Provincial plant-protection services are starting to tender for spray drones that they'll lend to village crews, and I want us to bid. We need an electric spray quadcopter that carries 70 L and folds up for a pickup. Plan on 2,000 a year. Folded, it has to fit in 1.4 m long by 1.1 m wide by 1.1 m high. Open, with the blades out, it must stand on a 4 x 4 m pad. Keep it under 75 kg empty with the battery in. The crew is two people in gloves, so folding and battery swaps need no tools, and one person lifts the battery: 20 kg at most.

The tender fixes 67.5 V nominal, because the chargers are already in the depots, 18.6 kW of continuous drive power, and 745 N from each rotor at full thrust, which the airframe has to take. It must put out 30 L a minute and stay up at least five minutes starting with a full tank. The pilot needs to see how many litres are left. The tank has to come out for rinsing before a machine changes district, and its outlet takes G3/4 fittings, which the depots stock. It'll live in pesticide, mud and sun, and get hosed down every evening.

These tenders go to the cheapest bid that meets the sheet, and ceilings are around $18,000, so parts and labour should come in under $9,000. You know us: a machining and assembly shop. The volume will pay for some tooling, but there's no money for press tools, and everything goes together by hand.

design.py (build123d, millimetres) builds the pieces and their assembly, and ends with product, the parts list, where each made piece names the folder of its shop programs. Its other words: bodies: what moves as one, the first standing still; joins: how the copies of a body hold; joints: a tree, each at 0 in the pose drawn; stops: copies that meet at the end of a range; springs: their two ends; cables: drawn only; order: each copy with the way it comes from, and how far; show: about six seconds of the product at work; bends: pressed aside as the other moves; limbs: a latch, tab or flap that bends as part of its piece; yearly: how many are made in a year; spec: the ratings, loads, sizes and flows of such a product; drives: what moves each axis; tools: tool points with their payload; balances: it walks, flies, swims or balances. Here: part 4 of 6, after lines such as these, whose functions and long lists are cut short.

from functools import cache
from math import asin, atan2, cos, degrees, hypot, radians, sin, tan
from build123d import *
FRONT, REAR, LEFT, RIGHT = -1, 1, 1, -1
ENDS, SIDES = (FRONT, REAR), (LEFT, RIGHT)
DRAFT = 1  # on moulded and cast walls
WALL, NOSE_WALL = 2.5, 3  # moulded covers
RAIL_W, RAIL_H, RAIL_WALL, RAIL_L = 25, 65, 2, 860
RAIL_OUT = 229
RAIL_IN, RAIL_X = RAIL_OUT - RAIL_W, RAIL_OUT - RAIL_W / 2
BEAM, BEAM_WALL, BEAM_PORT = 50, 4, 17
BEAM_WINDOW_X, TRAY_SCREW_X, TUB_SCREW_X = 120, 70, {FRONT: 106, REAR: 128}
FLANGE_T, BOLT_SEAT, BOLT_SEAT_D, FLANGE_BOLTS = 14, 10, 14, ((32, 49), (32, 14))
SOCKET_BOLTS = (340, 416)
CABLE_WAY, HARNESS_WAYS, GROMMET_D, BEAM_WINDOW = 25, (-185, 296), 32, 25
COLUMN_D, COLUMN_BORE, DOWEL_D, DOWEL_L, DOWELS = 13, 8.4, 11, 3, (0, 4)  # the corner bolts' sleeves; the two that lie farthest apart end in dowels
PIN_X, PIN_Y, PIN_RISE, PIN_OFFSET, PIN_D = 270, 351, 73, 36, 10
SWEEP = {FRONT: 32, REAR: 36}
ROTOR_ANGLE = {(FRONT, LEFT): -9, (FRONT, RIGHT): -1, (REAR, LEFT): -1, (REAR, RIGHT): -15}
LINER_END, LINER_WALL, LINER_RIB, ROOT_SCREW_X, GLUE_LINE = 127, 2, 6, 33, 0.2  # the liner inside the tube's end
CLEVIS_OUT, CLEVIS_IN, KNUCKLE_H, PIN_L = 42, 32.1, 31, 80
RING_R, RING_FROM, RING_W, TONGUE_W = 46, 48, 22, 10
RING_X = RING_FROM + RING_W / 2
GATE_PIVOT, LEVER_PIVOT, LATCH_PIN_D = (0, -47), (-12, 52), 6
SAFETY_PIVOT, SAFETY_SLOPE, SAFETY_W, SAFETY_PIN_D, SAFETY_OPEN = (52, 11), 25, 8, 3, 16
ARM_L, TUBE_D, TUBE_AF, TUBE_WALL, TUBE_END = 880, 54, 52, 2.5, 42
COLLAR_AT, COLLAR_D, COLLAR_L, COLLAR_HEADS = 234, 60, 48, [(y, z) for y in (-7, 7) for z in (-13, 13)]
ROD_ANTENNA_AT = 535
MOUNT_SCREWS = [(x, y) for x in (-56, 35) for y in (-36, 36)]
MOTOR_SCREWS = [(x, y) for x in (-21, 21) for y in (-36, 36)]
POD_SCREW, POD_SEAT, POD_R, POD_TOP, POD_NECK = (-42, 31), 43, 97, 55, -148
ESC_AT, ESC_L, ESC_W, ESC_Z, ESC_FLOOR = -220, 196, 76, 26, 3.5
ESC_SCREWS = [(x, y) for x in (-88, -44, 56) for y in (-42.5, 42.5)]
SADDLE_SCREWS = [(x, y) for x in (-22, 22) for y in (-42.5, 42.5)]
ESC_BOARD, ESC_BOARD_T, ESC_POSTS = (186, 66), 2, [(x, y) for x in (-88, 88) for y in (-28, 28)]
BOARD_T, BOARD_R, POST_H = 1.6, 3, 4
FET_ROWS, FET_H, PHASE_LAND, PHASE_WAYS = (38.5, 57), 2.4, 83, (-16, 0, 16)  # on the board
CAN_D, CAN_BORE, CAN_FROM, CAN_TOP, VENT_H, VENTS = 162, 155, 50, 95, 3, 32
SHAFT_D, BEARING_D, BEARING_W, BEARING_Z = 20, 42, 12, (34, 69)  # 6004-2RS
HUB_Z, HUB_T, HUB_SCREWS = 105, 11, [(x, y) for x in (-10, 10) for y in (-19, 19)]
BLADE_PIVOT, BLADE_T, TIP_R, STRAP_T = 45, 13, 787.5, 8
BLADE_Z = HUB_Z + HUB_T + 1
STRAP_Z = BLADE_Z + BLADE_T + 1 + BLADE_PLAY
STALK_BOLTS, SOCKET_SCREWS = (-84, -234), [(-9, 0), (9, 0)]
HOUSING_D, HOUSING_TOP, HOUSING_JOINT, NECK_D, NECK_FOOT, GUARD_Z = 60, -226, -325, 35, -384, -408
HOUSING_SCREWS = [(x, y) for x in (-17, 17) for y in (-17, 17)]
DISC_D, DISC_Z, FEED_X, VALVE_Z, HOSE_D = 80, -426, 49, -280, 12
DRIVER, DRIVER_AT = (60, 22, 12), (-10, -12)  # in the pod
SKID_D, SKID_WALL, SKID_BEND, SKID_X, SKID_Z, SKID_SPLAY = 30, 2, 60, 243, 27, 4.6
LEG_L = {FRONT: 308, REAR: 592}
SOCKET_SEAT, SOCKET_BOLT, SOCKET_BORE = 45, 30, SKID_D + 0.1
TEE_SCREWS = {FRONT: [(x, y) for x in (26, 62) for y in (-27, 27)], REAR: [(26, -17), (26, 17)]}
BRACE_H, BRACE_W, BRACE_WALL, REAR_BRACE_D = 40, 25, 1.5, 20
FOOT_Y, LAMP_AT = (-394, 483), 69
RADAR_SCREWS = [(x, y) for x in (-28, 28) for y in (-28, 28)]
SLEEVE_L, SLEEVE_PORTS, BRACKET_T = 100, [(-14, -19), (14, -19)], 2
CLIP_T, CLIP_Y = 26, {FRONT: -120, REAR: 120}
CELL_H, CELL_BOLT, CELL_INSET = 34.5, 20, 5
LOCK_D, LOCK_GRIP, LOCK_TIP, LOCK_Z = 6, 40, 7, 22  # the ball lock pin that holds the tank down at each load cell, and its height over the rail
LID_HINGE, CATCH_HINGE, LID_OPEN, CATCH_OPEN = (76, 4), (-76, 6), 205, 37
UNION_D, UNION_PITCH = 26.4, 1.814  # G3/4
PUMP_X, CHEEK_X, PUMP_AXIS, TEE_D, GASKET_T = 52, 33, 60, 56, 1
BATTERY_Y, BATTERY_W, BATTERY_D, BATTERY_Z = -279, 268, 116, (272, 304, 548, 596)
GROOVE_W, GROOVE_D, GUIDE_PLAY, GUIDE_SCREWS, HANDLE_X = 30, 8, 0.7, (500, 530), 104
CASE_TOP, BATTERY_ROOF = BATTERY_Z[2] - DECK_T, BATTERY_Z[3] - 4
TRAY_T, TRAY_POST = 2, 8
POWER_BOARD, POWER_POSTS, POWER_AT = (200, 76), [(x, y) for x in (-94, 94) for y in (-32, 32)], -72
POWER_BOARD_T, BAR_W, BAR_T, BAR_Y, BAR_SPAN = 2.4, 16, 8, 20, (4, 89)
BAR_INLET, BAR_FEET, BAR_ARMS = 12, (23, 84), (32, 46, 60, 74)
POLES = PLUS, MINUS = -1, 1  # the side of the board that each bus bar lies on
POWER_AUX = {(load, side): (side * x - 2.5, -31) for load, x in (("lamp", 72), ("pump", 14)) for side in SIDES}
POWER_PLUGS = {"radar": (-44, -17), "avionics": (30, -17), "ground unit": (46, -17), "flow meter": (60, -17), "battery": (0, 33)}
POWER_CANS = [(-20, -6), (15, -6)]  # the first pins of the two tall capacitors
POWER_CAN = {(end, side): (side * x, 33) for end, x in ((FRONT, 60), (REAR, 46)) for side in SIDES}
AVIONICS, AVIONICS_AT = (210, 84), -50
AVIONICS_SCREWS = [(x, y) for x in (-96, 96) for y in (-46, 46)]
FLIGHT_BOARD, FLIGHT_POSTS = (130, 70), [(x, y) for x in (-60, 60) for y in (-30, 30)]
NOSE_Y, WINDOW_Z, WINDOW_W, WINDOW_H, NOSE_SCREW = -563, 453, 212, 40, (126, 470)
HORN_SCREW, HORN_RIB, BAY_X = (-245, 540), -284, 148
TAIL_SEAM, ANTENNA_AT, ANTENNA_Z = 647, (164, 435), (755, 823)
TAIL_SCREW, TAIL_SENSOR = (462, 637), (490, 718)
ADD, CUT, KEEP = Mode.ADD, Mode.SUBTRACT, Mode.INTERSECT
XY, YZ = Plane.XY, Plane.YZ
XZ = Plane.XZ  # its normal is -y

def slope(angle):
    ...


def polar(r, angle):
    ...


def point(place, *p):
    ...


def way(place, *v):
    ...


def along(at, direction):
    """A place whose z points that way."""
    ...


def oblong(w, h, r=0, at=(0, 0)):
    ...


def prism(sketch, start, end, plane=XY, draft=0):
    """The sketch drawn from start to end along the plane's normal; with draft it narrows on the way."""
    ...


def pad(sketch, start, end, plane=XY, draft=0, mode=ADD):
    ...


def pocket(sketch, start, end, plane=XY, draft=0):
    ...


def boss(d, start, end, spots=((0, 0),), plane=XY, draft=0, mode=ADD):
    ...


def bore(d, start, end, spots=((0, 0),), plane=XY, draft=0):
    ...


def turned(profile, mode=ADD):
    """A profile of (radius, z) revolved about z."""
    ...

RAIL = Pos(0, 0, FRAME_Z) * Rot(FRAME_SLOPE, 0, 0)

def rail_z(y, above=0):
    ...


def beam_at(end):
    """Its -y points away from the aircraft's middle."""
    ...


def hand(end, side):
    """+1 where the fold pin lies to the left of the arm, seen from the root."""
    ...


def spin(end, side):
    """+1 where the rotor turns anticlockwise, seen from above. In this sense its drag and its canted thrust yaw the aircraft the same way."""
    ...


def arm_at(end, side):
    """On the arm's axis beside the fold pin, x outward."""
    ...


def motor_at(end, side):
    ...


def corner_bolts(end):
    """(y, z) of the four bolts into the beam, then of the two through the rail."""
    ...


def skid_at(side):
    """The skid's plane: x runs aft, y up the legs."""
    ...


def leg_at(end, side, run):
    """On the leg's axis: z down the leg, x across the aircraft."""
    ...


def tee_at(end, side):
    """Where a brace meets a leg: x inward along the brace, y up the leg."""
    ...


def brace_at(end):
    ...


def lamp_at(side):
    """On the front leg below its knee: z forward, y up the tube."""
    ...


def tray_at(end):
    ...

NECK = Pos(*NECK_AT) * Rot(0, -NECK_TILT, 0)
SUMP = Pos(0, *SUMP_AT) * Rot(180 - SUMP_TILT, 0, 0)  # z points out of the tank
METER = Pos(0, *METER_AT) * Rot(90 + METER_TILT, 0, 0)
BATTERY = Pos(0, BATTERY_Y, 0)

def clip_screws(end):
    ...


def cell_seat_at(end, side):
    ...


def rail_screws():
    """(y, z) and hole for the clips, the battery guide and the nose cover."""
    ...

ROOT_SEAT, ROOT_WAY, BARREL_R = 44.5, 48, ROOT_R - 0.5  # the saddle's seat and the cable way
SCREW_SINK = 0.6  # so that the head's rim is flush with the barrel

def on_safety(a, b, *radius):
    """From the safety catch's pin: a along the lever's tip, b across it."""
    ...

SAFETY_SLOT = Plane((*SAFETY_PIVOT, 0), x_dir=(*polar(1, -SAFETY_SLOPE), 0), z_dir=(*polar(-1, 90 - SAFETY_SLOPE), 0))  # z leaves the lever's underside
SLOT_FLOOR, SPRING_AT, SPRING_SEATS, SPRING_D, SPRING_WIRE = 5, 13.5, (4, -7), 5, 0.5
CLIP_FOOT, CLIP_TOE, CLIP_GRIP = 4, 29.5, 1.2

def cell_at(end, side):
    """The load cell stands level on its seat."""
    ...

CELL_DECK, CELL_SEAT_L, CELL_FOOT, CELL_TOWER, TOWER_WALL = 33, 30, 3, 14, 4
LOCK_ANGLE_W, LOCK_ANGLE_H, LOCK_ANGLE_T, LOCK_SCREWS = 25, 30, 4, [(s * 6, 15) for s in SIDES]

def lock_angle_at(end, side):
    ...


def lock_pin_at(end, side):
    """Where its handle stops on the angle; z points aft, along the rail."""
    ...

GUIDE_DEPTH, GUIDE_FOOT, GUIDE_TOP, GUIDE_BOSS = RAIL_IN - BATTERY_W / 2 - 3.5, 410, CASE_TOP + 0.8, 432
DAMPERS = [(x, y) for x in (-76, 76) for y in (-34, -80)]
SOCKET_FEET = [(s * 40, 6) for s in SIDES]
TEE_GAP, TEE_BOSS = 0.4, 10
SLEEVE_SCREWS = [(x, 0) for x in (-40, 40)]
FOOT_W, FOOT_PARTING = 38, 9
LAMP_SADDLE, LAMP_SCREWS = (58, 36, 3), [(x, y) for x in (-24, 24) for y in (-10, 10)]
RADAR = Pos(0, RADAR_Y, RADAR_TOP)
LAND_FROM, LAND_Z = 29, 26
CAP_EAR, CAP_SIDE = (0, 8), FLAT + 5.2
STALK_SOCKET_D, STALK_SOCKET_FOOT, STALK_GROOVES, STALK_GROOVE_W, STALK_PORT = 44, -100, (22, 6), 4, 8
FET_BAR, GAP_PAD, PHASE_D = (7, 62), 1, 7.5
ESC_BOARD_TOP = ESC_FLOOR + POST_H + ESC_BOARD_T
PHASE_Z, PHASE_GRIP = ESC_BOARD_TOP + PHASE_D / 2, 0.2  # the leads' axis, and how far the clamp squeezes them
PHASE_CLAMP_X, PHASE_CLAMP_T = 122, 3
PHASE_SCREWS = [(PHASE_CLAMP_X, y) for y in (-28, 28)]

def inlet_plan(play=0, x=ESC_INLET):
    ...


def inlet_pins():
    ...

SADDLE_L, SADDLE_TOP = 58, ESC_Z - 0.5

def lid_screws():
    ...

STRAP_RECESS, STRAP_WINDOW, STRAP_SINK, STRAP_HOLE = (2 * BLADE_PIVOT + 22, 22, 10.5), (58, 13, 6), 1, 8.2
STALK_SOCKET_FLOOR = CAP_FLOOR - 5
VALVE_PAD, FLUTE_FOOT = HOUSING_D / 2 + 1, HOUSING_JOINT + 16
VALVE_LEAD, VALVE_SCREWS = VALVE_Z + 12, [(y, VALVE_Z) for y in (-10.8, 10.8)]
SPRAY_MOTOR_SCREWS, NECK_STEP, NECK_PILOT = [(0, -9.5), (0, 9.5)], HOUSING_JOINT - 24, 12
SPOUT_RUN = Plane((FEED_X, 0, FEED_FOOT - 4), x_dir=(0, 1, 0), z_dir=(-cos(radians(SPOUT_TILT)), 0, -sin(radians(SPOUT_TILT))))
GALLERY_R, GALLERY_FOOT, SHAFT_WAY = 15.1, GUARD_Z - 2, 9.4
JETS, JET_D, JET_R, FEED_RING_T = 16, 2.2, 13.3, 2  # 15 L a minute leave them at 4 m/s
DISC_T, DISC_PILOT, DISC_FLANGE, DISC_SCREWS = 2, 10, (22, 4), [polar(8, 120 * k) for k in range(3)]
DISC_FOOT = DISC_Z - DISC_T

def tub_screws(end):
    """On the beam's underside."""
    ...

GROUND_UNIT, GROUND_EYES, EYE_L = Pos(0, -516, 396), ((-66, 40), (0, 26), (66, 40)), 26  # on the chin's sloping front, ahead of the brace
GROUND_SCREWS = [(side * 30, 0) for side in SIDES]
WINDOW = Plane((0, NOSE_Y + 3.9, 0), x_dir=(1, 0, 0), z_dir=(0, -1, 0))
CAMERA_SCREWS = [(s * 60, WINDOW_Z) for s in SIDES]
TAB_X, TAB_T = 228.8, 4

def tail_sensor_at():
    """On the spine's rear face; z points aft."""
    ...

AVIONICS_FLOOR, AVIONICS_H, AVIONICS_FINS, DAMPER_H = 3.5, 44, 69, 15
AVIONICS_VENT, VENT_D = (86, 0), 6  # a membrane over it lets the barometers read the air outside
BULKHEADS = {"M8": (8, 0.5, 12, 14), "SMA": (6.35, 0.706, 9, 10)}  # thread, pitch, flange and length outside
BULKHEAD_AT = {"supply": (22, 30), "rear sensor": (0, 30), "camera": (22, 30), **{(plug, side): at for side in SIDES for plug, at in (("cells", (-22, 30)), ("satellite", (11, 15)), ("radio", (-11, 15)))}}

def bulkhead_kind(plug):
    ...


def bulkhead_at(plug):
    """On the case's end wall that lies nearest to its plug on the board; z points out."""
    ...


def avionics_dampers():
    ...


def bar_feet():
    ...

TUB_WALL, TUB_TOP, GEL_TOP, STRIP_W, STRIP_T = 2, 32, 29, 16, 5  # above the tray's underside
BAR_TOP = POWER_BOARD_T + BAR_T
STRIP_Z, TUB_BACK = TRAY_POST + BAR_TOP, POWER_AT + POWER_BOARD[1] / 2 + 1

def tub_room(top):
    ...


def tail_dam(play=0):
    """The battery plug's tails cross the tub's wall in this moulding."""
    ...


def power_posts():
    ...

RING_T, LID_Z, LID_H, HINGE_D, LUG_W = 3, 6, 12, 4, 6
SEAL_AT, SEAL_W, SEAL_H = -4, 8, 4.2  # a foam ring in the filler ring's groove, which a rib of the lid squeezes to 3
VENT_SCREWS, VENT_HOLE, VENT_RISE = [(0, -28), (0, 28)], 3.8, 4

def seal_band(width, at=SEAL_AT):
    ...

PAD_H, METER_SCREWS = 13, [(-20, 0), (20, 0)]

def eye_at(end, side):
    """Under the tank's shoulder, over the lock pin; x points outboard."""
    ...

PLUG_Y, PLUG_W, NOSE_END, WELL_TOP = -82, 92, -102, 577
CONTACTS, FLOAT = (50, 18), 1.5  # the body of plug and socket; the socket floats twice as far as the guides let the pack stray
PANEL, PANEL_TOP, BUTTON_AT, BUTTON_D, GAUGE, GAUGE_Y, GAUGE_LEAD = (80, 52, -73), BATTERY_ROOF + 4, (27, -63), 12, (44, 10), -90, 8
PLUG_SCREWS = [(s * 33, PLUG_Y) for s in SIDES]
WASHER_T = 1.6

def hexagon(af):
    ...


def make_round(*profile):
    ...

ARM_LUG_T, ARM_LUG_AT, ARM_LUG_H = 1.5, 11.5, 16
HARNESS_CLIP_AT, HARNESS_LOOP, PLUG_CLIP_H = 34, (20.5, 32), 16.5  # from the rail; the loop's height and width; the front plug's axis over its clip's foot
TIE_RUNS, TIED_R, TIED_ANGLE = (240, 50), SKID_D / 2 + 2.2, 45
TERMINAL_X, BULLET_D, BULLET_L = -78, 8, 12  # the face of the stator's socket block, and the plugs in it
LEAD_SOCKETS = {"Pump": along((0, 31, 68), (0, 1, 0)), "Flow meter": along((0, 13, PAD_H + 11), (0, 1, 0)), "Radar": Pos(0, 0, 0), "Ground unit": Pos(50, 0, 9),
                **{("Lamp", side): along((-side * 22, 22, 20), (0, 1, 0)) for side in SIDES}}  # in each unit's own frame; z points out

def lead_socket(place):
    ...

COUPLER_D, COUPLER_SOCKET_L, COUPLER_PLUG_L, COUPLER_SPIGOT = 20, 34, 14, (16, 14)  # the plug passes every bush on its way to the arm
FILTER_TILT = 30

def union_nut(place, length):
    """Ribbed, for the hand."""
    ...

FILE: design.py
def make_filter():
    """A suction tee with a strainer under its ribbed cap, and three swivel unions; z leaves the tank."""
    cap, nut = Plane(Pos(0, 0, PUMP_AXIS) * Rot(-FILTER_TILT, 0, 0)), CHEEK_X + 3
    with BuildPart() as p:
        boss(UNION_D, 1, PAD_H + 1)
        union_nut(Pos(0, 0, PAD_H + 1), 16)
        boss(36, PAD_H + 5, PUMP_AXIS)
        boss(TEE_D, -nut, nut, [(0, PUMP_AXIS)], YZ)
        for side in SIDES:
            union_nut(along((side * nut, 0, PUMP_AXIS), (side, 0, 0)), PUMP_X - nut)
        boss(52, 0, 40, plane=cap)
        boss(66, 36, 62, plane=cap)
        boss(54, 62, 69, plane=cap, draft=20)
        add([cap.location * Rot(0, 0, 20 * k) * prism(oblong(5, 4, at=(33, 0)), 37, 61) for k in range(18)])
        bore(20, 0, PUMP_AXIS)
        bore(UNION_D, -PUMP_X, PUMP_X, [(0, PUMP_AXIS)], YZ)
        bore(44, 22, 60, plane=cap)
        bore(30, 0, 22, plane=cap)
    return p.part


PUMP_L, PUMP_OUTLET = 94, (16, 56)


def make_pump():
    """z runs from the inlet to the motor's end; the outlet points along y."""
    with BuildPart() as p:
        turned([(0, -14), (UNION_D / 2, -14), (UNION_D / 2, 0), (30, 0, 2), (35, 6), (35, 30), (31, 30), (31, PUMP_L, 3), (8, PUMP_L), (8, PUMP_L - 2), (0, PUMP_L - 2)])
        add([Rot(0, 0, 20 * k) * prism(oblong(5, 4, at=(34, 0)), 32, 52) for k in range(18)])
        pad(oblong(66, 66, 30), 30, 54)
        lead_socket(LEAD_SOCKETS["Pump"])
        boss(20, -25, -PUMP_OUTLET[1], [(0, PUMP_OUTLET[0])], XZ)
        pad(Pos(0, PUMP_OUTLET[0]) * hexagon(22), 16 - PUMP_OUTLET[1], 2 - PUMP_OUTLET[1], XZ)
        turned([(0, -14), (9, -14), (9, 6), (26, 6), (26, 24), (10.05, 24), (10.05, 70), (0, 70)], CUT)
        bore(HOSE_D, -20, -PUMP_OUTLET[1], [(0, PUMP_OUTLET[0])], XZ)
        for r in (13, 21):
            turned([(r, PUMP_L - 1), (r + 3, PUMP_L - 1), (r + 3, PUMP_L), (r, PUMP_L)], CUT)
    return p.part


def make_impeller():
    with BuildPart() as p:
        boss(20, 20, 70)
        boss(50, 20, 23.9)
        add([Rot(0, 0, 60 * k) * prism(oblong(17, 2, at=(15, 4)), 9, 20) for k in range(6)])
    return p.part


METER_X, METER_OUT, METER_END, HOSE_KNEE = PUMP_X + GASKET_T + PUMP_OUTLET[0], PAD_H + 20, 44, -72  # each pump aims at the knee, on its channel's axis


def make_flow_meter():
    with BuildPart() as p:
        pad(oblong(150, 26, 3), PAD_H, PAD_H + 4)
        pad(oblong(20, 26), PAD_H + 4, PAD_H + 19)
        lead_socket(LEAD_SOCKETS["Flow meter"])
        for s in SIDES:
            pad(oblong(44, 52, 5, (s * METER_X, 0)), PAD_H + 2, PAD_H + 38)
        boss(22, -METER_END, METER_END, [(s * METER_X, METER_OUT) for s in SIDES], XZ)
        add([prism(Pos(s * METER_X, METER_OUT) * hexagon(24), end * 28, end * (METER_END - 2), XZ) for s in SIDES for end in ENDS])
        bore(HOSE_D, -METER_END, METER_END, [(s * METER_X, METER_OUT) for s in SIDES], XZ)
        bore(4.6, PAD_H, PAD_H + 4, METER_SCREWS)
    return p.part


def make_lid_seal():
    with BuildPart() as p:
        pad(seal_band(SEAL_W + 0.2), RING_T, RING_T + SEAL_H)
    return p.part


def make_vent_valve():
    """An umbrella under the lid's holes: the pumps draw air in past its rim, and liquid presses it shut. Its stem holds a relief slit."""
    r = VENT_HOLE / 2
    return make_round((0, -2), (4, -1.8), (11, -0.6), (11, 0), (r, 0), (r, WALL), (r + 0.5, WALL), (r - 0.6, WALL + 2.5), (0, WALL + 2.5))


CELL_PACK, LINER_T = (234, 108, 232), 1.4


def make_cell_pack():
    """18 pouch cells, face to face."""
    w, d, h = CELL_PACK
    with BuildPart() as p:
        pad(oblong(w, d - 6), 0, h - 4)
        add([prism(oblong(w / 18 - 0.8, d, 2, (w / 18 * (k - 8.5), 0)), 0, h) for k in range(18)])
    return p.part


PLUG_FOOT = -30  # under the controller's base


def make_controller_socket():
    """Soldered under the board; its flange carries a seal that lies on the base."""
    with BuildPart() as p:
        pad(inlet_plan(5), ESC_FLOOR, ESC_FLOOR + POST_H)
        pad(inlet_plan(), ESC_FLOOR, -8)
        pocket(inlet_plan(-3), ESC_FLOOR, -8)
        for d, spots in inlet_pins().items():
            boss(d - 0.2, ESC_FLOOR + POST_H, ESC_BOARD_TOP + 1, spots)
    return p.part


def make_controller_plug():
    """Angled, so that its leads run along the tube."""
    with BuildPart() as p:
        pad(inlet_plan(-2.96), ESC_FLOOR, -8)
        pad(inlet_plan(), -8, PLUG_FOOT)
    return p.part


BLADES = [*((x, 2.5, 13, 566) for x in (-13.5, -6.5, 6.5, 13.5)), (0, 1, 10, 556)]  # x, thickness, width, top; the short one carries CAN and the interlock
GUIDE_PINS, GUIDE_PIN_D, GUIDE_PIN_TOP = [(s * 20.5, PLUG_Y) for s in SIDES], 5, 575
PLUG_FACE, SOCKET_FACE, SOCKET_FLANGE, FLOAT_BUSH = CASE_TOP - 0.5, CASE_TOP + 0.5, (80, 26, 4), (10, 1.5)  # the bush's diameter and its collar's height


def make_battery_socket():
    """On the pack. Its contacts lie 4 mm deep in slots that no finger enters; its flange slides on the well's rim with a lip seal, which isn't drawn"""
    w, d, t = SOCKET_FLANGE
    with BuildPart() as p:
        pad(oblong(w, d, 3, (0, PLUG_Y)), WELL_TOP, WELL_TOP + t)
        pad(oblong(*CONTACTS, 2, (0, PLUG_Y)), SOCKET_FACE, WELL_TOP)
        for x, thick, wide, top in BLADES:
            pocket(oblong(thick + 0.4, wide + 1, at=(x, PLUG_Y)), SOCKET_FACE, top + 1)
            pocket(oblong(thick + 1.6, wide + 2.2, at=(x, PLUG_Y)), SOCKET_FACE, SOCKET_FACE + 1, draft=31)
        bore(GUIDE_PIN_D + 0.15, SOCKET_FACE, GUIDE_PIN_TOP + 1, GUIDE_PINS)
        bore(GUIDE_PIN_D + 2.6, SOCKET_FACE, SOCKET_FACE + 2.5, GUIDE_PINS, draft=30)
        bore(FLOAT_BUSH[0], WELL_TOP, WELL_TOP + t, PLUG_SCREWS)
    return p.part


def make_float_bush():
    """Soft rubber round a steel sleeve, on which the screw tightens."""
    r, t = FLOAT_BUSH[0] / 2, SOCKET_FLANGE[2]
    return make_round((2.2, 0), (r, 0), (r, t), (r + 1.5, t), (r + 1.5, t + FLOAT_BUSH[1]), (2.2, t + FLOAT_BUSH[1]))


def make_battery_plug():
    """Stands on the nose tray. Its two pointed pins draw the socket into line before the bevelled blades reach it; its flat tails are screwed to the bus bars."""
    tray = Plane(BATTERY.inverse() * tray_at(FRONT))
    with BuildPart() as p:
        pad(oblong(CONTACTS[0] + 6, CONTACTS[1] + 6, 3, (0, PLUG_Y)), 500, PLUG_FACE)
        split(bisect_by=tray.offset(TRAY_T), keep=Keep.TOP)
        for x, thick, wide, top in BLADES:
            pad(oblong(thick, wide, at=(x, PLUG_Y)), PLUG_FACE, top - thick)
            pad(oblong(thick, wide, at=(x, PLUG_Y)), top - thick, top, draft=20)
        boss(GUIDE_PIN_D, PLUG_FACE, GUIDE_PIN_TOP - 5, GUIDE_PINS)
        boss(GUIDE_PIN_D, GUIDE_PIN_TOP - 5, GUIDE_PIN_TOP, GUIDE_PINS, draft=20)
        pad(oblong(96, 22, 3, (0, 10)), TRAY_T, TRAY_T + 4, tray)
        add(tray * prism(tail_dam(), -TUB_BACK - 4, -TUB_BACK + 0.5, XZ))
        for pole in POLES:
            pad(oblong(STRIP_W, 28, at=(pole * BAR_INLET, POWER_AT + BAR_Y + 6)), STRIP_Z, STRIP_Z + STRIP_T, tray)
        sleeve = [(TUB_BACK + 2, STRIP_Z - 1), (-24, 10), (0, 10), (0, 17), (-19, 17), (-22, STRIP_Z + STRIP_T + 1), (TUB_BACK + 2, STRIP_Z + STRIP_T + 1)]
        add(tray * prism(sleeve, -BAR_INLET - STRIP_W / 2 - 1, BAR_INLET + STRIP_W / 2 + 1, YZ))
        bore(4.6, TRAY_T, TRAY_T + 4, SOCKET_FEET, tray)
        bore(6.4, STRIP_Z, STRIP_Z + STRIP_T, [(pole * BAR_INLET, POWER_AT + BAR_Y) for pole in POLES], tray)
    return p.part


BUTTON_L = 13  # under its head


def make_button():
    """A piezo key, which has no moving part; an O-ring under its head seals it."""
    r = BUTTON_D / 2
    return make_round((0, -BUTTON_L), (r, -BUTTON_L), (r, 0), (r + 1, 0), (r + 1, 1), (r, 2), (r - 2, 2), (r - 2.5, 1.5), (0, 1.5))


def make_button_nut():
    with BuildPart() as p:
        pad(hexagon(BUTTON_D + 2), 0, 2.5)
        bore(BUTTON_D, 0, 2.5)
    return p.part


def make_gauge():
    with BuildPart() as p:
        pad(oblong(*GAUGE, 1), 0, 0.8)
        add([prism(oblong(6, 3, 1, (x, 0)), 0.8, 1.1) for x in (-15, -5, 5, 15)])
    return p.part


def make_potting():
    board, bars = XY.offset(TRAY_POST).shift_origin((0, POWER_AT, TRAY_POST)), [(pole * sum(BAR_SPAN) / 2, BAR_Y) for pole in POLES]
    lugs, strips = ([(pole * x, BAR_Y) for pole in POLES for x in row] for row in (BAR_ARMS, [BAR_INLET]))
    plugs, cans = [*POWER_PLUGS.values(), *POWER_CAN.values()], [(x + 2.5, y) for x, y in POWER_CANS]
    with BuildPart() as p:
        add(tub_room(GEL_TOP))
        add([board * prism(oblong(*POWER_BOARD, BOARD_R), 0, POWER_BOARD_T), prism(tail_dam(), -TUB_BACK - 4, -TUB_BACK + 0.5, XZ)], mode=CUT)
        pocket(oblong(POWER_BOARD[0] - 24, POWER_BOARD[1] - 3), -1.5, POWER_BOARD_T + 5, board)
        add([board * prism(oblong(11, 6, at=(x + 2.5, y)), 0, GEL_TOP) for x, y in POWER_AUX.values()], mode=CUT)
        add([board * prism(oblong(BAR_SPAN[1] - BAR_SPAN[0], BAR_W, at=at), 0, BAR_TOP) for at in bars], mode=CUT)
        add([board * prism(oblong(STRIP_W, 28, at=(x, y + 6)), BAR_TOP, BAR_TOP + STRIP_T) for x, y in strips], mode=CUT)
        add([board * Pos(*at, BAR_TOP) * prism(oblong(10, ARM_LUG_AT + 10, 4.5, (0, -ARM_LUG_AT / 2)), 0, ARM_LUG_T) for at in lugs], mode=CUT)
        for d, low, high, spots in ((8.2, -TRAY_POST, 4.2, POWER_POSTS), (7.6, -2.2, 0, bar_feet()), (8.5, BAR_TOP, BAR_TOP + 6.5, lugs), (10.5, BAR_TOP, BAR_TOP + 8.3, strips),
                                    (8, BAR_TOP, GEL_TOP, [(x, y - ARM_LUG_AT) for x, y in lugs]), (6, 0, GEL_TOP, plugs), (12.8, 0, GEL_TOP, cans)):
            bore(d, low, high, spots, board)
    return p.part


def make_bulkhead(kind):
    """Sealed by an O-ring under its flange."""
    d, _, flange, length = BULKHEADS[kind]
    return make_round((0, -8), (d / 2, -8), (d / 2, 0), (flange / 2, 0), (flange / 2, 2), (d / 2, 2), (d / 2, length), (0, length))


def make_bulkhead_nut(kind):
    d, _, flange, _ = BULKHEADS[kind]
    with BuildPart() as p:
        pad(hexagon(flange - 1), 0, 2.5)
        bore(d, 0, 2.5)
    return p.part


# ---------------------------------------------------------------- where each copy goes, and in what order

# Every metric screw without a lock nut goes in with thread locker.
PLACES, BODIES, JOINS = {}, {"frame": []}, []
UP, DOWN, HOME = (0, 0, 1), (0, 0, -1), Location()


def listed(v):
    return [round(c, 4) for c in Vector(v)]


def unit_name(kind, d, length):
    return {"ISO4762": f"Cap screw M{d}x{length}", "ISO7380": f"Button screw M{d}x{length}", "ISO10642": f"Countersunk screw M{d}x{length}",
            "TAPPING": f"Tapping screw {d}x{length}"}[kind]


SCREWS = {}


class Bench:
    """Steps of assembly for one group; places are given in its own frame."""

    def __init__(self, frame=HOME, body="frame"):
        self.frame, self.body, self.steps = frame, body, []

    def copy(self, piece, place=HOME, body=None):
        PLACES.setdefault(piece, []).append(self.frame * place)
        name = f"{piece}-{len(PLACES[piece])}"
        BODIES.setdefault(body or self.body, []).append(name)
        return name

    def step(self, names, come=None, travel=40, **more):
        move = {"from": listed(way(self.frame, *come)), "travel": travel} if come else {}
        self.steps.append({"put": names, **move, **more})

    def put(self, piece, place=HOME, come=None, travel=40, body=None, join=None):
        name = self.copy(piece, place, body)
        self.step([name], come, travel)
        if join:
            JOINS.append([name, *join])
        return name

    def screw(self, kind, d, length, spots, out, place=HOME, body=None):
        """Heads bear at the spots, and come from out."""
        SCREWS[unit_name(kind, d, length)] = (kind, d, length)
        self.each(unit_name(kind, d, length), spots, out, place, body, length + 3)

    def each(self, piece, spots, out, place=HOME, body=None, travel=14):
        names = [self.copy(piece, place * along(at, out), body) for at in spots]
        self.step(names, tuple(way(place, *out)), travel)
        return names

    def take(self, name, group, come=None, travel=60, path=None):
        self.steps.append({"group": name, "steps": group.steps})
        self.step(["@" + name], come, travel, **({"path": [listed(way(self.frame, *p)) for p in path]} if path else {}))


def at_z(spots, z):
    return [(*at, z) for at in spots]


def label(end, side):
    return f"{'front' if end == FRONT else 'rear'} {'left' if side == LEFT else 'right'}"


def end_name(end):
    return "Front" if end == FRONT else "Rear"


CORNERS = [(end, side) for end in ENDS for side in SIDES]
PARTS = {corner: {} for corner in CORNERS}  # copies that joints and stops name
LINE = Bench()


def build_frame():
    for side in SIDES:
        rail = Bench()
        name = rail.put("Left rail" if side == LEFT else "Right rail", RAIL * Pos(side * RAIL_X, 0, 0))
        for piece, dowel in (("Corner sleeve", False), ("Dowel sleeve", True)):
            spots = [(side * RAIL_OUT, *b) for end in ENDS for k, b in enumerate(corner_bolts(end)) if (k in DOWELS) == dowel]
            JOINS.extend([sleeve, name, "press"] for sleeve in rail.each(piece, spots, (side, 0, 0), travel=30))
        sleeves = rail.each("Screw sleeve", [(side * (RAIL_IN + RAIL_WALL), *s) for s, _ in rail_screws()], (side, 0, 0), travel=30)
        sleeves = sleeves + rail.each("Leg sleeve", [(side * RAIL_X, end * u, RAIL_WALL - RAIL_H / 2) for end in ENDS for u in SOCKET_BOLTS], UP, RAIL, travel=70)
        JOINS.extend([sleeve, name, "glue"] for sleeve in sleeves)  # retaining compound
        rail.each("Grommet", [(side * RAIL_IN, u, 0) for u in HARNESS_WAYS], (-side, 0, 0), RAIL)
        if side == LEFT:
            LINE.steps += rail.steps
            for end in ENDS:
                beam = LINE.put("Cross beam", beam_at(end), (-1, 0, 0))
                for face in ENDS:
                    bushes = LINE.each("Edge bush", [(s * BEAM_WINDOW_X, face * BEAM / 2, 0) for s in SIDES], (0, face, 0), beam_at(end))
                    JOINS.extend([bush, beam, "press"] for bush in bushes)
        else:
            LINE.take("right rail", rail, (-1, 0, 0))
        for end in ENDS:
            PARTS[end, side]["corner"] = LINE.put(f"Corner {label(end, side)}", arm_at(end, side), (side, 0, 0))
            bolts = [(side * (RAIL_OUT + BOLT_SEAT), *b) for b in corner_bolts(end)]
            LINE.screw("ISO4762", 8, 60, bolts[:4], (side, 0, 0))  # drawn to 16 kN each
            LINE.screw("ISO4762", 8, 50, bolts[4:], (side, 0, 0))
            for piece, x in (("Washer M8", RAIL_IN), ("Lock nut M8", RAIL_IN - WASHER_T)):
                LINE.each(piece, [(side * x, *b[1:]) for b in bolts[4:]], (-side, 0, 0), travel=25)
            liner, = LINE.each("Corner liner", [(side * (RAIL_OUT + FLANGE_T), *tuple(beam_at(end).position)[1:])], (side, 0, 0), travel=45)
            JOINS.append([liner, PARTS[end, side]["corner"], "press"])

def build_gear():
    skids = {}
    for side in SIDES:
        hoop = Bench()
        skids[side] = hoop.put("Skid", skid_at(side))
        for y in FOOT_Y:
            foot = skid_at(side) * Pos(y, 0, 0)
            hoop.put("Foot", foot, DOWN)
            hoop.screw("ISO7380", 5, 45, [(0, 0, side * (FOOT_W / 2 - 0.05))], (0, 0, side), foot)
            hoop.each("Lock nut M5", [(0, 0, -side * (FOOT_W / 2 - 0.05))], (0, 0, -side), foot)
        lamp = Bench(lamp_at(side))
        body = lamp.put("Lamp", join=(skids[side], "clamp"))
        lamp.put("Lamp lens", HOME, UP, join=(body, "glue"))
        hoop.take(f"lamp {side}", lamp, tuple(way(lamp_at(side), *UP)))
        hoop.put("Lamp strap", lamp_at(side), tuple(way(lamp_at(side), *DOWN)), 25, join=(skids[side], "clamp"))
        hoop.screw("ISO4762", 4, 12, at_z(LAMP_SCREWS, -4.5), DOWN, lamp_at(side))
        for run in TIE_RUNS:
            tie = hoop.copy("Cable tie", leg_at(FRONT, side, run) * Rot(0, 0, -90 - side * TIED_ANGLE))
            hoop.step([tie], in_place="tied")
            JOINS.append([tie, skids[side], "tie"])
        for end in ENDS:
            top, r = leg_at(end, side, LEG_L[end]), (SKID_D + 7) / 2 + (SOCKET_SEAT - SOCKET_BOLT + 4) * slope(0.8)
            hoop.put(f"Leg socket {label(end, side)}", top, tuple(way(top, *DOWN)), 50)
            hoop.screw("ISO7380", 5, 45, [(side * r, 0, SOCKET_BOLT)], (side, 0, 0), top)
            hoop.each("Lock nut M5", [(-side * r, 0, SOCKET_BOLT)], (-side, 0, 0), top)
        LINE.take(f"skid {side}", hoop, DOWN)
        bolts = [(side * RAIL_X, end * u) for end in ENDS for u in SOCKET_BOLTS]
        LINE.each("Washer M6", at_z(bolts, RAIL_H / 2), UP, RAIL)
        LINE.screw("ISO4762", 6, 75, at_z(bolts, RAIL_H / 2 + WASHER_T), UP, RAIL)
    front = Bench(brace_at(FRONT))
    braces = {FRONT: front.put("Front brace")}
    front.put("Radar sleeve", HOME, (1, 0, 0), 280)
    front.screw("TAPPING", 4.2, 9.5, at_z(SLEEVE_SCREWS, BRACE_W / 2 + 2.7), UP)
    radar = Bench(RADAR)
    radar.put("Radar bracket")
    radar.put("Radar", HOME, DOWN)
    radar.screw("ISO4762", 4, 8, at_z(RADAR_SCREWS, BRACKET_T), UP)
    front.take("radar", radar, DOWN, 80)
    for side in SIDES:
        front.screw("ISO7380", 5, 12, [(side * (SLEEVE_L / 2 + BRACKET_T), *at) for at in SLEEVE_PORTS], (side, 0, 0))
    for end in ENDS:
        def half(side, cap):
            tee = tee_at(end, side)
            name = LINE.put(f"{end_name(end)} tee {'cap' if cap else 'base'}", tee, tuple(way(tee, *(UP if cap else DOWN))), 25)
            JOINS.append([name, skids[side], "clamp"])
            return name
        halves = [half(RIGHT, False), half(LEFT, True)]
        if end == FRONT:
            LINE.take("front brace", front, tuple(way(brace_at(end), *UP)), 200)
        else:
            braces[end] = LINE.put("Rear brace", brace_at(end), tuple(way(brace_at(end), *UP)))
        halves += [half(RIGHT, True), half(LEFT, False)]
        JOINS.extend([name, braces[end], "clamp"] for name in halves)
        for side in SIDES:
            LINE.screw("TAPPING", 4.2, 19, at_z(TEE_SCREWS[end], TEE_BOSS), UP, tee_at(end, side))


def guide_at(side):
    return Plane((side * RAIL_IN, BATTERY_Y, 0), x_dir=(0, -side, 0), z_dir=(-side, 0, 0)).location


def harness_clip_at(side):
    return guide_at(side) * Pos(0, GUIDE_TOP, 0) * Rot(0.6, 0, 0) * Pos(0, 0, HARNESS_CLIP_AT)


def plug_clip_at(side):
    """On the power tub's end wall; x points away from it."""
    wall = POWER_BOARD[0] / 2 + 1 + TUB_WALL
    return tray_at(FRONT) * Pos(side * wall, -56, TRAY_T) * Rot(0, 0, 90 - 90 * side) * Rot(0, DRAFT, 0) * Pos(PLUG_CLIP_H, 0, 20)


def coupler_at(end, side):
    """Where an arm's lead parts from the power board's; z points toward the board, x to the aircraft's side."""
    if end == FRONT:
        return plug_clip_at(side) * Pos(0, 0, -8)
    middle = point(harness_clip_at(side), 0, HARNESS_LOOP[0], (COUPLER_D - HARNESS_LOOP[1]) / 2)
    return Plane(middle + Vector(0, 8, 0), x_dir=(side, 0, 0), z_dir=(0, -1, 0)).location


def plug_in(unit, place, piece="Lead plug", then=()):
    """Screws a lead's plug on that unit's socket."""
    at = place * LEAD_SOCKETS[unit]
    LINE.step([LINE.copy(piece, at)], path=[listed(way(at, 0, 0, 12)), *(listed(way(place, *move)) for move in then)])


def build_fittings():
    for side in SIDES:
        for end in ENDS:
            clip = Pos(side * RAIL_OUT, CLIP_Y[end], rail_z(CLIP_Y[end])) * Rot(0, 0, 90 - 90 * side) * Rot(90, 0, 0)
            PARTS[end, side]["clip"] = LINE.put(f"{end_name(end)} stowage clip", clip, (side, 0, 0))
            LINE.screw("ISO7380", 5, 35, [(side * (RAIL_OUT + CLIP_FOOT - 0.04), *at) for at in clip_screws(end)], (side, 0, 0))
            LINE.each("Lock nut M5", [(side * RAIL_IN, *at) for at in clip_screws(end)], (-side, 0, 0))
            PARTS[end, side]["seat"] = LINE.put("Load cell seat", cell_seat_at(end, side), UP)
            LINE.screw("TAPPING", 4.2, 13, [(0, k * CELL_BOLT, CELL_FOOT) for k in (-1, 1)], UP, cell_seat_at(end, side))
            LINE.put("Tank lock angle", lock_angle_at(end, side), UP)
            LINE.screw("TAPPING", 4.2, 13, at_z(LOCK_SCREWS, LOCK_ANGLE_T), UP, lock_angle_at(end, side))
            PARTS[end, side]["cell"] = LINE.put("Load cell", cell_at(end, side), UP)
        block = LINE.put("Battery latch guide" if side == LEFT else "Battery guide", guide_at(side), (-side, 0, 0))
        PARTS[REAR, side]["tie"] = LINE.put("Harness clip", harness_clip_at(side), UP, join=(block, "glue"))
        LINE.screw("TAPPING", 4.2, 38, [(side * RAIL_OUT, BATTERY_Y, z) for z in GUIDE_SCREWS], (side, 0, 0))


POWER_PLACE = tray_at(FRONT) * Pos(0, POWER_AT, TRAY_POST)
AVIONICS_PLACE = tray_at(REAR) * Pos(0, AVIONICS_AT, TRAY_T + DAMPER_H)


def build_electronics():
    for end in ENDS:
        tray = Bench(tray_at(end))
        name = tray.put("Tray")
        if end == FRONT:
            for at in power_posts():
                tray.put("Stand-off", Pos(*at), DOWN, 15, join=(name, "press"))
            tub = tray.put("Power tub", HOME, UP)
            board = Bench(POWER_PLACE)
            board.put("Power board")
            for pole in POLES:
                board.put("Bus bar", Pos(0, BAR_Y, POWER_BOARD_T) * Rot(0, 0, 90 - 90 * pole), UP)
            board.screw("ISO7380", 4, 10, at_z(bar_feet(), 0), DOWN)
            spots = [(pole * x, BAR_Y) for pole in POLES for x in BAR_ARMS]
            board.step([board.copy("Arm lug", Pos(*at, BAR_TOP)) for at in spots], UP)
            board.screw("ISO4762", 5, 8, at_z(spots, BAR_TOP + ARM_LUG_T), UP)
            tray.take("power board", board, UP)
            tray.screw("ISO7380", 3, 8, at_z(POWER_POSTS, POWER_BOARD_T), UP, Pos(0, POWER_AT, TRAY_POST))
        LINE.take(f"{end_name(end)} tray", tray, UP)
        LINE.screw("ISO7380", 4, 6, [(s * TRAY_SCREW_X, y, TRAY_T) for s in SIDES for y in (-6, 6)], UP, tray_at(end))
    LINE.put("Battery plug", BATTERY, tuple(way(POWER_PLACE, *UP)))
    LINE.screw("ISO7380", 4, 10, at_z(SOCKET_FEET, TRAY_T + 4), UP, tray_at(FRONT))
    LINE.screw("ISO7380", 6, 12, [(pole * BAR_INLET, BAR_Y, BAR_TOP + STRIP_T) for pole in POLES], UP, POWER_PLACE)
    gel = LINE.copy("Potting gel", tray_at(FRONT))
    LINE.step([gel], in_place="poured")  # over the board's own leads, each of which ends in a plug outside the gel; the tray is changed as one unit
    JOINS.append([gel, tub, "glue"])
    for side in SIDES:
        PARTS[FRONT, side]["tie"] = LINE.put("Plug clip", plug_clip_at(side), (side, 0, 0), 20, join=(tub, "glue"))
    for corner in CORNERS:
        PARTS[corner]["coupler"] = LINE.put("Arm socket", coupler_at(*corner), tuple(way(coupler_at(*corner), *UP)), 20, join=(PARTS[corner]["tie"], "tie"))
    for side in SIDES:
        plug_in(("Lamp", side), lamp_at(side))
        plug_in(("Lamp", -side), lamp_at(side), "Socket cap")
    plug_in("Radar", RADAR)
    box = Bench(AVIONICS_PLACE)
    base = box.put("Avionics base")
    box.put("Vent membrane", Pos(*AVIONICS_VENT, AVIONICS_FLOOR), UP, join=(base, "glue"))
    box.put("Flight board", Pos(0, 0, AVIONICS_FLOOR + POST_H), UP)
    box.screw("ISO7380", 3, 6, at_z(FLIGHT_POSTS, AVIONICS_FLOOR + POST_H + BOARD_T), UP)
    case = Bench(AVIONICS_PLACE)
    case.put("Avionics case")
    for plug in BULKHEAD_AT:
        case.each(f"{bulkhead_kind(plug)} socket", [(0, 0, 0)], UP, bulkhead_at(plug))
        case.each(f"{bulkhead_kind(plug)} socket nut", [(0, 0, -2.035)], DOWN, bulkhead_at(plug))
    box.take("avionics case", case, UP, 50)  # on a liquid gasket, which isn't drawn
    box.screw("ISO4762", 3, 10, at_z(AVIONICS_SCREWS, 0), DOWN)
    for at in avionics_dampers():
        box.put("Damper", Pos(*at, -DAMPER_H), DOWN, 12)
    LINE.take("avionics", box, tuple(way(AVIONICS_PLACE, *UP)))
    LINE.screw("ISO7380", 4, 6, at_z(DAMPERS, 0), DOWN, tray_at(REAR))


def build_covers():
    chin = Bench()
    tub = chin.put("Chin")
    chin.put("Ground unit", GROUND_UNIT, UP)
    chin.screw("TAPPING", 2.9, 9.5, at_z(GROUND_SCREWS, 9), UP, GROUND_UNIT)
    pane = Bench(WINDOW.location)
    JOINS.append([pane.put("Window"), tub, "glue"])
    pane.put("Camera", HOME, DOWN)
    pane.screw("TAPPING", 2.9, 9.5, at_z(CAMERA_SCREWS, -9), DOWN)
    chin.take("window", pane, path=[(0, 10, 0), (0, 0, 60)])
    LINE.take("chin", chin, path=[(0, 0, -4), (0, -40, 0), (0, -200, 30)])
    LINE.screw("TAPPING", 4.2, 13, [s - Vector(0, 0, 5) for s in tub_screws(FRONT)], DOWN)
    plug_in("Ground unit", GROUND_UNIT)
    LINE.put("Nose cover", HOME, UP, 160)
    for side in SIDES:
        LINE.screw("ISO7380", 4, 35, [(side * RAIL_OUT, *HORN_SCREW)], (side, 0, 0))
        LINE.each("Lock nut M4", [(side * (RAIL_IN - 2.5), *HORN_SCREW)], (-side, 0, 0), travel=10)
    LINE.screw("TAPPING", 2.9, 13, [(s * NOSE_SCREW[0], NOSE_Y + 0.17, NOSE_SCREW[1]) for s in SIDES], (0, -1, 0))
    LINE.step([LINE.copy("Tail tub")], path=[[0, 0, -20], [0, 160, 0]])
    LINE.screw("TAPPING", 4.2, 13, [s - Vector(0, 0, 5) for s in tub_screws(REAR)], DOWN)
    tail = Bench()
    cover = tail.put("Tail cover")
    for side in SIDES:
        tail.put("Insert M3", along((side * TAB_X, *TAIL_SCREW), (side, 0, 0)), (side, 0, 0), 10, join=(cover, "press"))  # set with heat
        foot = Pos(side * ANTENNA_AT[0], ANTENNA_AT[1], ANTENNA_Z[0])
        tail.put("Satellite antenna", foot, UP)
        tail.screw("ISO7380", 5, 10, [(6, 0, -WALL)], DOWN, foot)
    tail.put("Rear sensor", tail_sensor_at(), tuple(way(tail_sensor_at(), *UP)))
    tail.screw("ISO7380", 3, 8, [(x, 0, -WALL) for x in (-20, 20)], DOWN, tail_sensor_at())
    LINE.take("tail cover", tail, UP, 130)
    for side in SIDES:
        LINE.screw("ISO7380", 3, 8, [(side * 231.75, *TAIL_SCREW)], (side, 0, 0))


def rotor_at(end, side):
    return motor_at(end, side) * Rot(0, 0, 90 * hand(end, side) + ROTOR_ANGLE[end, side])


def blade_at(end, side, k):
    return rotor_at(end, side) * Rot(0, 0, 180 * k) * Pos(BLADE_PIVOT, 0, BLADE_Z)


def build_motor(end, side):
    rotor = f"{label(end, side)} rotor"
    motor, parts = Bench(motor_at(end, side), f"{label(end, side)} arm"), PARTS[end, side]
    base = motor.put("Motor base")
    parts["stator"] = motor.put("Stator", HOME, UP, 45, join=(base, "glue"))
    for k, z in enumerate(BEARING_Z[::-1]):
        if k:
            motor.put("Outer spacer", Pos(0, 0, z + BEARING_W), DOWN)
        rings = [motor.copy("Bearing outer ring", Pos(0, 0, z)), motor.copy("Bearing inner ring", Pos(0, 0, z), rotor)]
        if k:
            motor.put("Inner spacer", Pos(0, 0, z + BEARING_W), DOWN, body=rotor)
        motor.step(rings, DOWN, 55)
        JOINS.append([rings[0], base, "press"])
    bell = Bench(rotor_at(end, side), rotor)
    can = bell.put("Bell")
    parts["magnets"] = bell.put("Magnet ring", HOME, DOWN, 45, join=(can, "glue"))
    bell.put("Motor shaft", HOME, UP, 80, join=(can, "press"))
    bell.put("Bell lid", HOME, UP)
    bell.screw("ISO7380", 3, 8, at_z(lid_screws(), CAN_TOP + VENT_H + 2), UP)
    bell.put("Propeller hub", Pos(0, 0, HUB_Z), UP)
    bell.screw("ISO4762", 5, 20, at_z(HUB_SCREWS, HUB_Z + HUB_T), UP)
    motor.take(f"{rotor} bell", bell, UP, 70)
    motor.put("Shaft washer", Pos(0, 0, BEARING_Z[0] - 2), DOWN, body=rotor)
    motor.screw("ISO7380", 6, 12, [(0, 0, BEARING_Z[0] - 2)], DOWN, body=rotor)  # takes the thrust and no torque
    motor.put("Motor mount", HOME, DOWN)
    motor.screw("ISO4762", 6, 20, at_z(MOTOR_SCREWS, LAND_Z), DOWN)
    return motor


def esc_at(end, side):
    return motor_at(end, side) * Pos(ESC_AT, 0, ESC_Z)


def build_controller(end, side):
    esc, seat = Bench(esc_at(end, side), f"{label(end, side)} arm"), ESC_FLOOR + POST_H
    base = esc.put("Controller base")
    for x in FET_ROWS:
        esc.put("Thermal pad", Pos(x, 0, seat - GAP_PAD), UP, join=(base, "glue"))
    board = Bench(esc.frame, esc.body)
    name = board.put("Controller board", Pos(0, 0, seat))
    PARTS[end, side]["socket"] = board.put("Controller socket", HOME, DOWN, join=(name, "solder"))
    esc.take(f"{esc.body} board", board, UP)
    esc.screw("ISO7380", 3, 6, at_z(ESC_POSTS, ESC_BOARD_TOP), UP)
    case = Bench(esc.frame, esc.body)
    name = case.put("Controller case")
    for x in FET_ROWS:
        case.put("Thermal pad", Pos(x, 0, ESC_BOARD_TOP + FET_H + GAP_PAD) * Rot(180, 0, 0), DOWN, join=(name, "glue"))
    esc.take(f"{esc.body} case", case, UP)  # on a liquid gasket, which isn't drawn
    esc.screw("ISO4762", 3, 10, at_z(ESC_SCREWS, 0), DOWN)
    esc.put("Light lens", HOME, UP, join=(name, "glue"))
    esc.put("Phase clamp", Pos(PHASE_CLAMP_X, 0, PHASE_Z - PHASE_GRIP), UP)
    esc.screw("ISO7380", 3, 8, at_z(PHASE_SCREWS, PHASE_Z - PHASE_GRIP + PHASE_CLAMP_T), UP)
    esc.put("Controller plug", HOME, DOWN, join=(PARTS[end, side]["socket"], "press"))  # the harness's end, drawn up through the tube's slot
    return esc


def build_atomizer(side):
    unit, parts, spin = Bench(motor_at(REAR, side), f"{label(REAR, side)} arm"), PARTS[REAR, side], f"{label(REAR, side)} disc"
    unit.put("Atomizer neck")
    parts["spray"] = [unit.copy("Atomizer motor"), unit.copy("Atomizer motor shaft", body=spin)]
    unit.step(parts["spray"], UP, 110)
    unit.put("Atomizer housing", HOME, UP, 60)
    unit.screw("TAPPING", 3.5, 16, at_z(HOUSING_SCREWS, HOUSING_JOINT - 4), DOWN)
    unit.put("Stalk", HOME, UP)
    unit.screw("TAPPING", 3.5, 9.5, [(17.55, 0, STALK_BOLTS[1])], (1, 0, 0))
    guard = unit.put("Disc guard", HOME, DOWN, 50)
    unit.put("Feed ring", Pos(0, 0, GALLERY_FOOT - FEED_RING_T), DOWN)
    unit.screw("ISO4762", 3, 35, at_z(SPRAY_MOTOR_SCREWS, GALLERY_FOOT - FEED_RING_T), DOWN)
    feed = Bench(unit.frame, unit.body)
    valve = feed.put("Valve")
    pipe = feed.put("Feed pipe", Pos(FEED_X, 0, 0), DOWN, join=(valve, "press"))  # here and in the spout a push-in collet and an O-ring hold the pipe
    JOINS.append([feed.put("Spout", HOME, DOWN, join=(pipe, "press")), guard, "press"])
    unit.take(f"{spin} feed", feed, tuple(-SPOUT_RUN.z_dir))
    unit.screw("TAPPING", 2.9, 9.5, [(VALVE_PAD + 4, *at) for at in VALVE_SCREWS], (1, 0, 0))
    rotor = Bench(unit.frame, spin)
    rotor.put("Disc hub")
    rotor.put("Atomizer disc", HOME, DOWN)
    rotor.screw("ISO7380", 3, 6, at_z(DISC_SCREWS, DISC_FOOT), DOWN)
    unit.take(spin, rotor, DOWN, 30)
    unit.each("Disc washer", [(0, 0, DISC_FOOT)], DOWN, body=spin)
    unit.screw("ISO7380", 3, 8, [(0, 0, DISC_FOOT - 0.8)], DOWN, body=spin)  # the shaft's flat takes the torque
    return unit


def latch_plane(end, side):
    """The ring's middle plane: x toward the fold pin's side, y up."""
    s = hand(end, side)
    return arm_at(end, side) * Plane((RING_X, 0, 0), x_dir=(0, s, 0), z_dir=(s, 0, 0)).location

def build_arm(end, side):
    name, parts, s = label(end, side), PARTS[end, side], hand(end, side)
    arm = Bench(motor_at(end, side), f"{name} arm")
    tube = arm.put("Arm tube")
    parts["collar"] = arm.put("Arm collar", Pos(COLLAR_AT - ARM_L, 0, 0) * YZ.location, (-1, 0, 0), COLLAR_AT + 20, join=(tube, "glue"))
    arm.put("Tube liner", Pos(-ARM_L, 0, 0), (-1, 0, 0), 120, join=(tube, "glue"))
    root = Bench(arm_at(end, side) * Rot(90 - 90 * s, 0, 0), arm.body)
    parts["root"] = root.put(f"Arm root {name}", join=(tube, "glue"))
    for up in (-1, 1):
        root.put("Fold bush", along((0, PIN_OFFSET, up * KNUCKLE_H), (0, 0, up)), (0, 0, up), 22, join=(parts["root"], "press"))
    arm.take(f"{name} root", root, (-1, 0, 0), 70)
    for up in (-1, 1):
        arm.screw("ISO10642", 5, 12, [(ROOT_SCREW_X - ARM_L, 0, up * (BARREL_R - SCREW_SINK))], (0, 0, up))
    arm.take(f"{name} motor", build_motor(end, side), UP)
    cap = arm.put("Mount cap", HOME, DOWN, join=(tube, "clamp"))
    arm.screw("ISO4762", 5, 35, at_z(MOUNT_SCREWS, CAP_EAR[0]), DOWN)
    plugs = arm.each("Phase plug", [(TERMINAL_X, y, ESC_Z + PHASE_Z) for y in PHASE_WAYS], (-1, 0, 0))  # on the controller's leads
    JOINS.extend([plug, parts["stator"], "press"] for plug in plugs)
    arm.take(f"{name} controller", build_controller(end, side), UP)
    arm.put("Controller saddle", Pos(ESC_AT, 0, 0), DOWN, 60, join=(tube, "clamp"))
    arm.screw("ISO4762", 4, 10, at_z(SADDLE_SCREWS, SADDLE_TOP - 3.5), DOWN, Pos(ESC_AT, 0, 0))
    if end == REAR:
        parts["whip"] = arm.put("Rod antenna", Pos(ROD_ANTENNA_AT - ARM_L, 0, 0), DOWN, join=(tube, "glue"))  # a bulkhead nut inside the tube holds it
        arm.put("Atomizer driver", Plane((DRIVER_AT[0], CAP_SIDE, DRIVER_AT[1]), x_dir=(1, 0, 0), z_dir=(0, 1, 0)).location, (0, 1, 0), join=(cap, "glue"))  # thermal adhesive: cap and mount take its heat
        arm.put("Stalk socket", HOME, DOWN)
        arm.put("Cable sleeve", Pos(0, 0, STALK_SOCKET_FLOOR - 1), DOWN, 90, join=(cap, "press"))
        arm.screw("ISO4762", 4, 12, at_z(SOCKET_SCREWS, STALK_SOCKET_FLOOR), DOWN)
        arm.take(f"{name} atomizer", build_atomizer(side), DOWN, 50)
        arm.screw("TAPPING", 3.5, 13, [(STALK_SOCKET_D / 2, 0, STALK_BOLTS[0])], (1, 0, 0))
    for half in SIDES:
        arm.put(f"{end_name(end)} pod {'right' if half == LEFT else 'left'} half", Rot(0, 0, -90), (0, -half, 0), 110)
        arm.screw("ISO4762", 4, 10, [(POD_SCREW[0], -half * (POD_SEAT + 3), POD_SCREW[1])], (0, -half, 0))
    fold = Bench(arm_at(end, side))
    fold.take(f"{name} arm", arm, (*polar(1, s * SWEEP[end]), 0), 90)
    fold.put("Fold pin", Pos(0, s * PIN_OFFSET, PIN_L / 2), UP, 100)
    fold.each("Washer M8", [(0, s * PIN_OFFSET, -PIN_L / 2)], DOWN)
    fold.each("Lock nut M8", [(0, s * PIN_OFFSET, -PIN_L / 2 - WASHER_T)], DOWN)
    latch = Bench(latch_plane(end, side))
    gate = Bench(latch.frame, f"{name} gate")
    parts["gate"] = gate.put("Gate")
    parts["pad"] = gate.put("Gate pad", HOME, (-1, 0, 0), 15, join=(parts["gate"], "glue"))
    latch.take(gate.body, gate, (1, 0, 0), 40)
    latch.put("Latch pin", Pos(*GATE_PIVOT, -10), (0, 0, s), 25, join=(parts["corner"], "press"))
    lever, under = Bench(latch.frame, f"{name} lever"), tuple(SAFETY_SLOT.z_dir)
    parts["lever"] = lever.put("Lever")
    parts["spring"], = lever.each("Safety spring", [(*on_safety(SPRING_AT, SPRING_SEATS[0]), 0)], under)
    parts["safety"] = lever.put("Safety catch", HOME, under, 20, f"{name} safety catch")
    lever.put("Safety pin", Pos(*SAFETY_PIVOT, -10), UP, 25, join=(parts["lever"], "press"))
    latch.take(lever.body, lever, path=[(3.3, 0, 0), (0, 60, 0)])
    parts["washer"], _ = [latch.put("Wave washer", Pos(*LEVER_PIVOT, z), (-1, 0, 0), 25) for z in (TONGUE_W / 2 - 0.4, -TONGUE_W / 2 - 0.1)]
    latch.put("Latch pin", Pos(*LEVER_PIVOT, -10), (0, 0, s), 25, join=(parts["corner"], "press"))
    LINE.steps += fold.steps + latch.steps
    LINE.put("Arm plug", coupler_at(end, side), tuple(way(coupler_at(end, side), *DOWN)), 18, join=(parts["coupler"], "press"))  # threaded in from the arm


def build_propeller(end, side):
    name, parts = label(end, side), PARTS[end, side]
    prop = Bench(HOME, f"{name} rotor")
    up = tuple(way(motor_at(end, side), *UP))
    for k in (0, 1):
        seat = blade_at(end, side, k)
        prop.put("Blade sleeve", seat * Pos(0, 0, -1), up)
        prop.put("Blade washer", seat * Pos(0, 0, -1), up)
        blade = prop.put("Blade CCW" if spin(end, side) > 0 else "Blade CW", seat, up, body=f"{name} blade {k + 1}")
        parts["blade", k] = [prop.put("Blade washer", seat * Pos(0, 0, BLADE_T), up), blade]
        prop.put("Blade spring", seat * Pos(0, 0, BLADE_T + 1), up)
    parts["strap"] = prop.put("Propeller strap", rotor_at(end, side) * Pos(0, 0, STRAP_Z), up)
    prop.screw("ISO7380", 8, 35, [(s * BLADE_PIVOT, 0, STRAP_Z + STRAP_T - STRAP_SINK) for s in SIDES], UP, rotor_at(end, side))
    LINE.steps += prop.steps


def pump_at(side):
    outlet = point(METER, 0, HOSE_KNEE, METER_OUT) - point(SUMP, 0, 0, PUMP_AXIS)
    return Plane(point(SUMP, side * (PUMP_X + GASKET_T), 0, PUMP_AXIS), x_dir=outlet.cross(Vector(side, 0, 0)), z_dir=(side, 0, 0)).location


PUMPS = {}


def build_tank():
    tank = Bench()
    shell = tank.put("Tank")
    JOINS.extend([shell, PARTS[corner]["cell"], "rests"] for corner in CORNERS)
    tank.put("Pump bracket", SUMP, tuple(way(SUMP, *UP)), join=(shell, "weld"))
    tank.put("Meter pad", METER, tuple(way(METER, *UP)), join=(shell, "weld"))
    for corner in CORNERS:
        tank.put("Tank eye", eye_at(*corner), DOWN, join=(shell, "weld"))  # hot-plate welded, in a jig that stands in the dimples
    tank.put("Gasket", SUMP * Pos(0, 0, PAD_H), tuple(way(SUMP, *UP)))
    tank.put("Filter", SUMP, tuple(way(SUMP, *UP)))  # its three unions swivel, and are drawn in one with it
    for side in SIDES:
        tank.put("Gasket", pump_at(side) * Pos(0, 0, -GASKET_T), (side, 0, 0))
        PUMPS[side] = [tank.copy("Pump", pump_at(side)), tank.copy("Pump impeller", pump_at(side), f"{label(REAR, side)[5:]} impeller")]
        tank.step(PUMPS[side], (side, 0, 0))
    tank.put("Flow meter", METER, tuple(way(METER, *UP)))
    tank.screw("TAPPING", 4.2, 13, at_z(METER_SCREWS, PAD_H + 4), UP, METER)
    neck = Bench(NECK)
    ring = neck.put("Filler ring", HOME, UP, join=(shell, "weld"))
    neck.put("Lid seal", HOME, UP, join=(ring, "press"))
    lid = Bench(NECK, "lid")
    top = lid.put("Lid")
    lid.put("Vent valve", Pos(0, 0, LID_Z + LID_H - WALL), DOWN, 15, join=(top, "snap"))
    lid.put("Vent cap", Pos(0, 0, LID_Z + LID_H), UP)
    lid.screw("TAPPING", 2.9, 9.5, at_z(VENT_SCREWS, LID_Z + LID_H + VENT_RISE), UP)
    neck.take("lid", lid, UP)
    neck.put("Lid pin", along((LID_HINGE[0], -30, LID_HINGE[1]), (0, 1, 0)), (0, -1, 0), 70, "lid", (top, "press"))
    catch = neck.copy("Lid catch", HOME, "catch")
    neck.step([catch], (-1, 0, 0), turn={"at": listed(point(NECK, CATCH_HINGE[0], 0, CATCH_HINGE[1])), "axis": listed(way(NECK, 0, -1, 0)), "angle": CATCH_OPEN})
    neck.put("Catch pin", along((CATCH_HINGE[0], -20, CATCH_HINGE[1]), (0, 1, 0)), (0, -1, 0), 50, "catch", (catch, "press"))
    tank.steps += neck.steps
    LINE.take("tank", tank, path=[(0, 0, 220), (0, 0, 400)])
    for corner in CORNERS:
        pin = lock_pin_at(*corner)
        LINE.put("Tank lock pin", pin, tuple(way(pin, *UP)), LOCK_GRIP + LOCK_TIP + 1, join=(PARTS[corner]["seat"], "snap"))
    for side in SIDES:
        plug_in("Pump", pump_at(side))
    plug_in("Flow meter", METER, then=[(0, 0, 120), (0, -200, 0)])
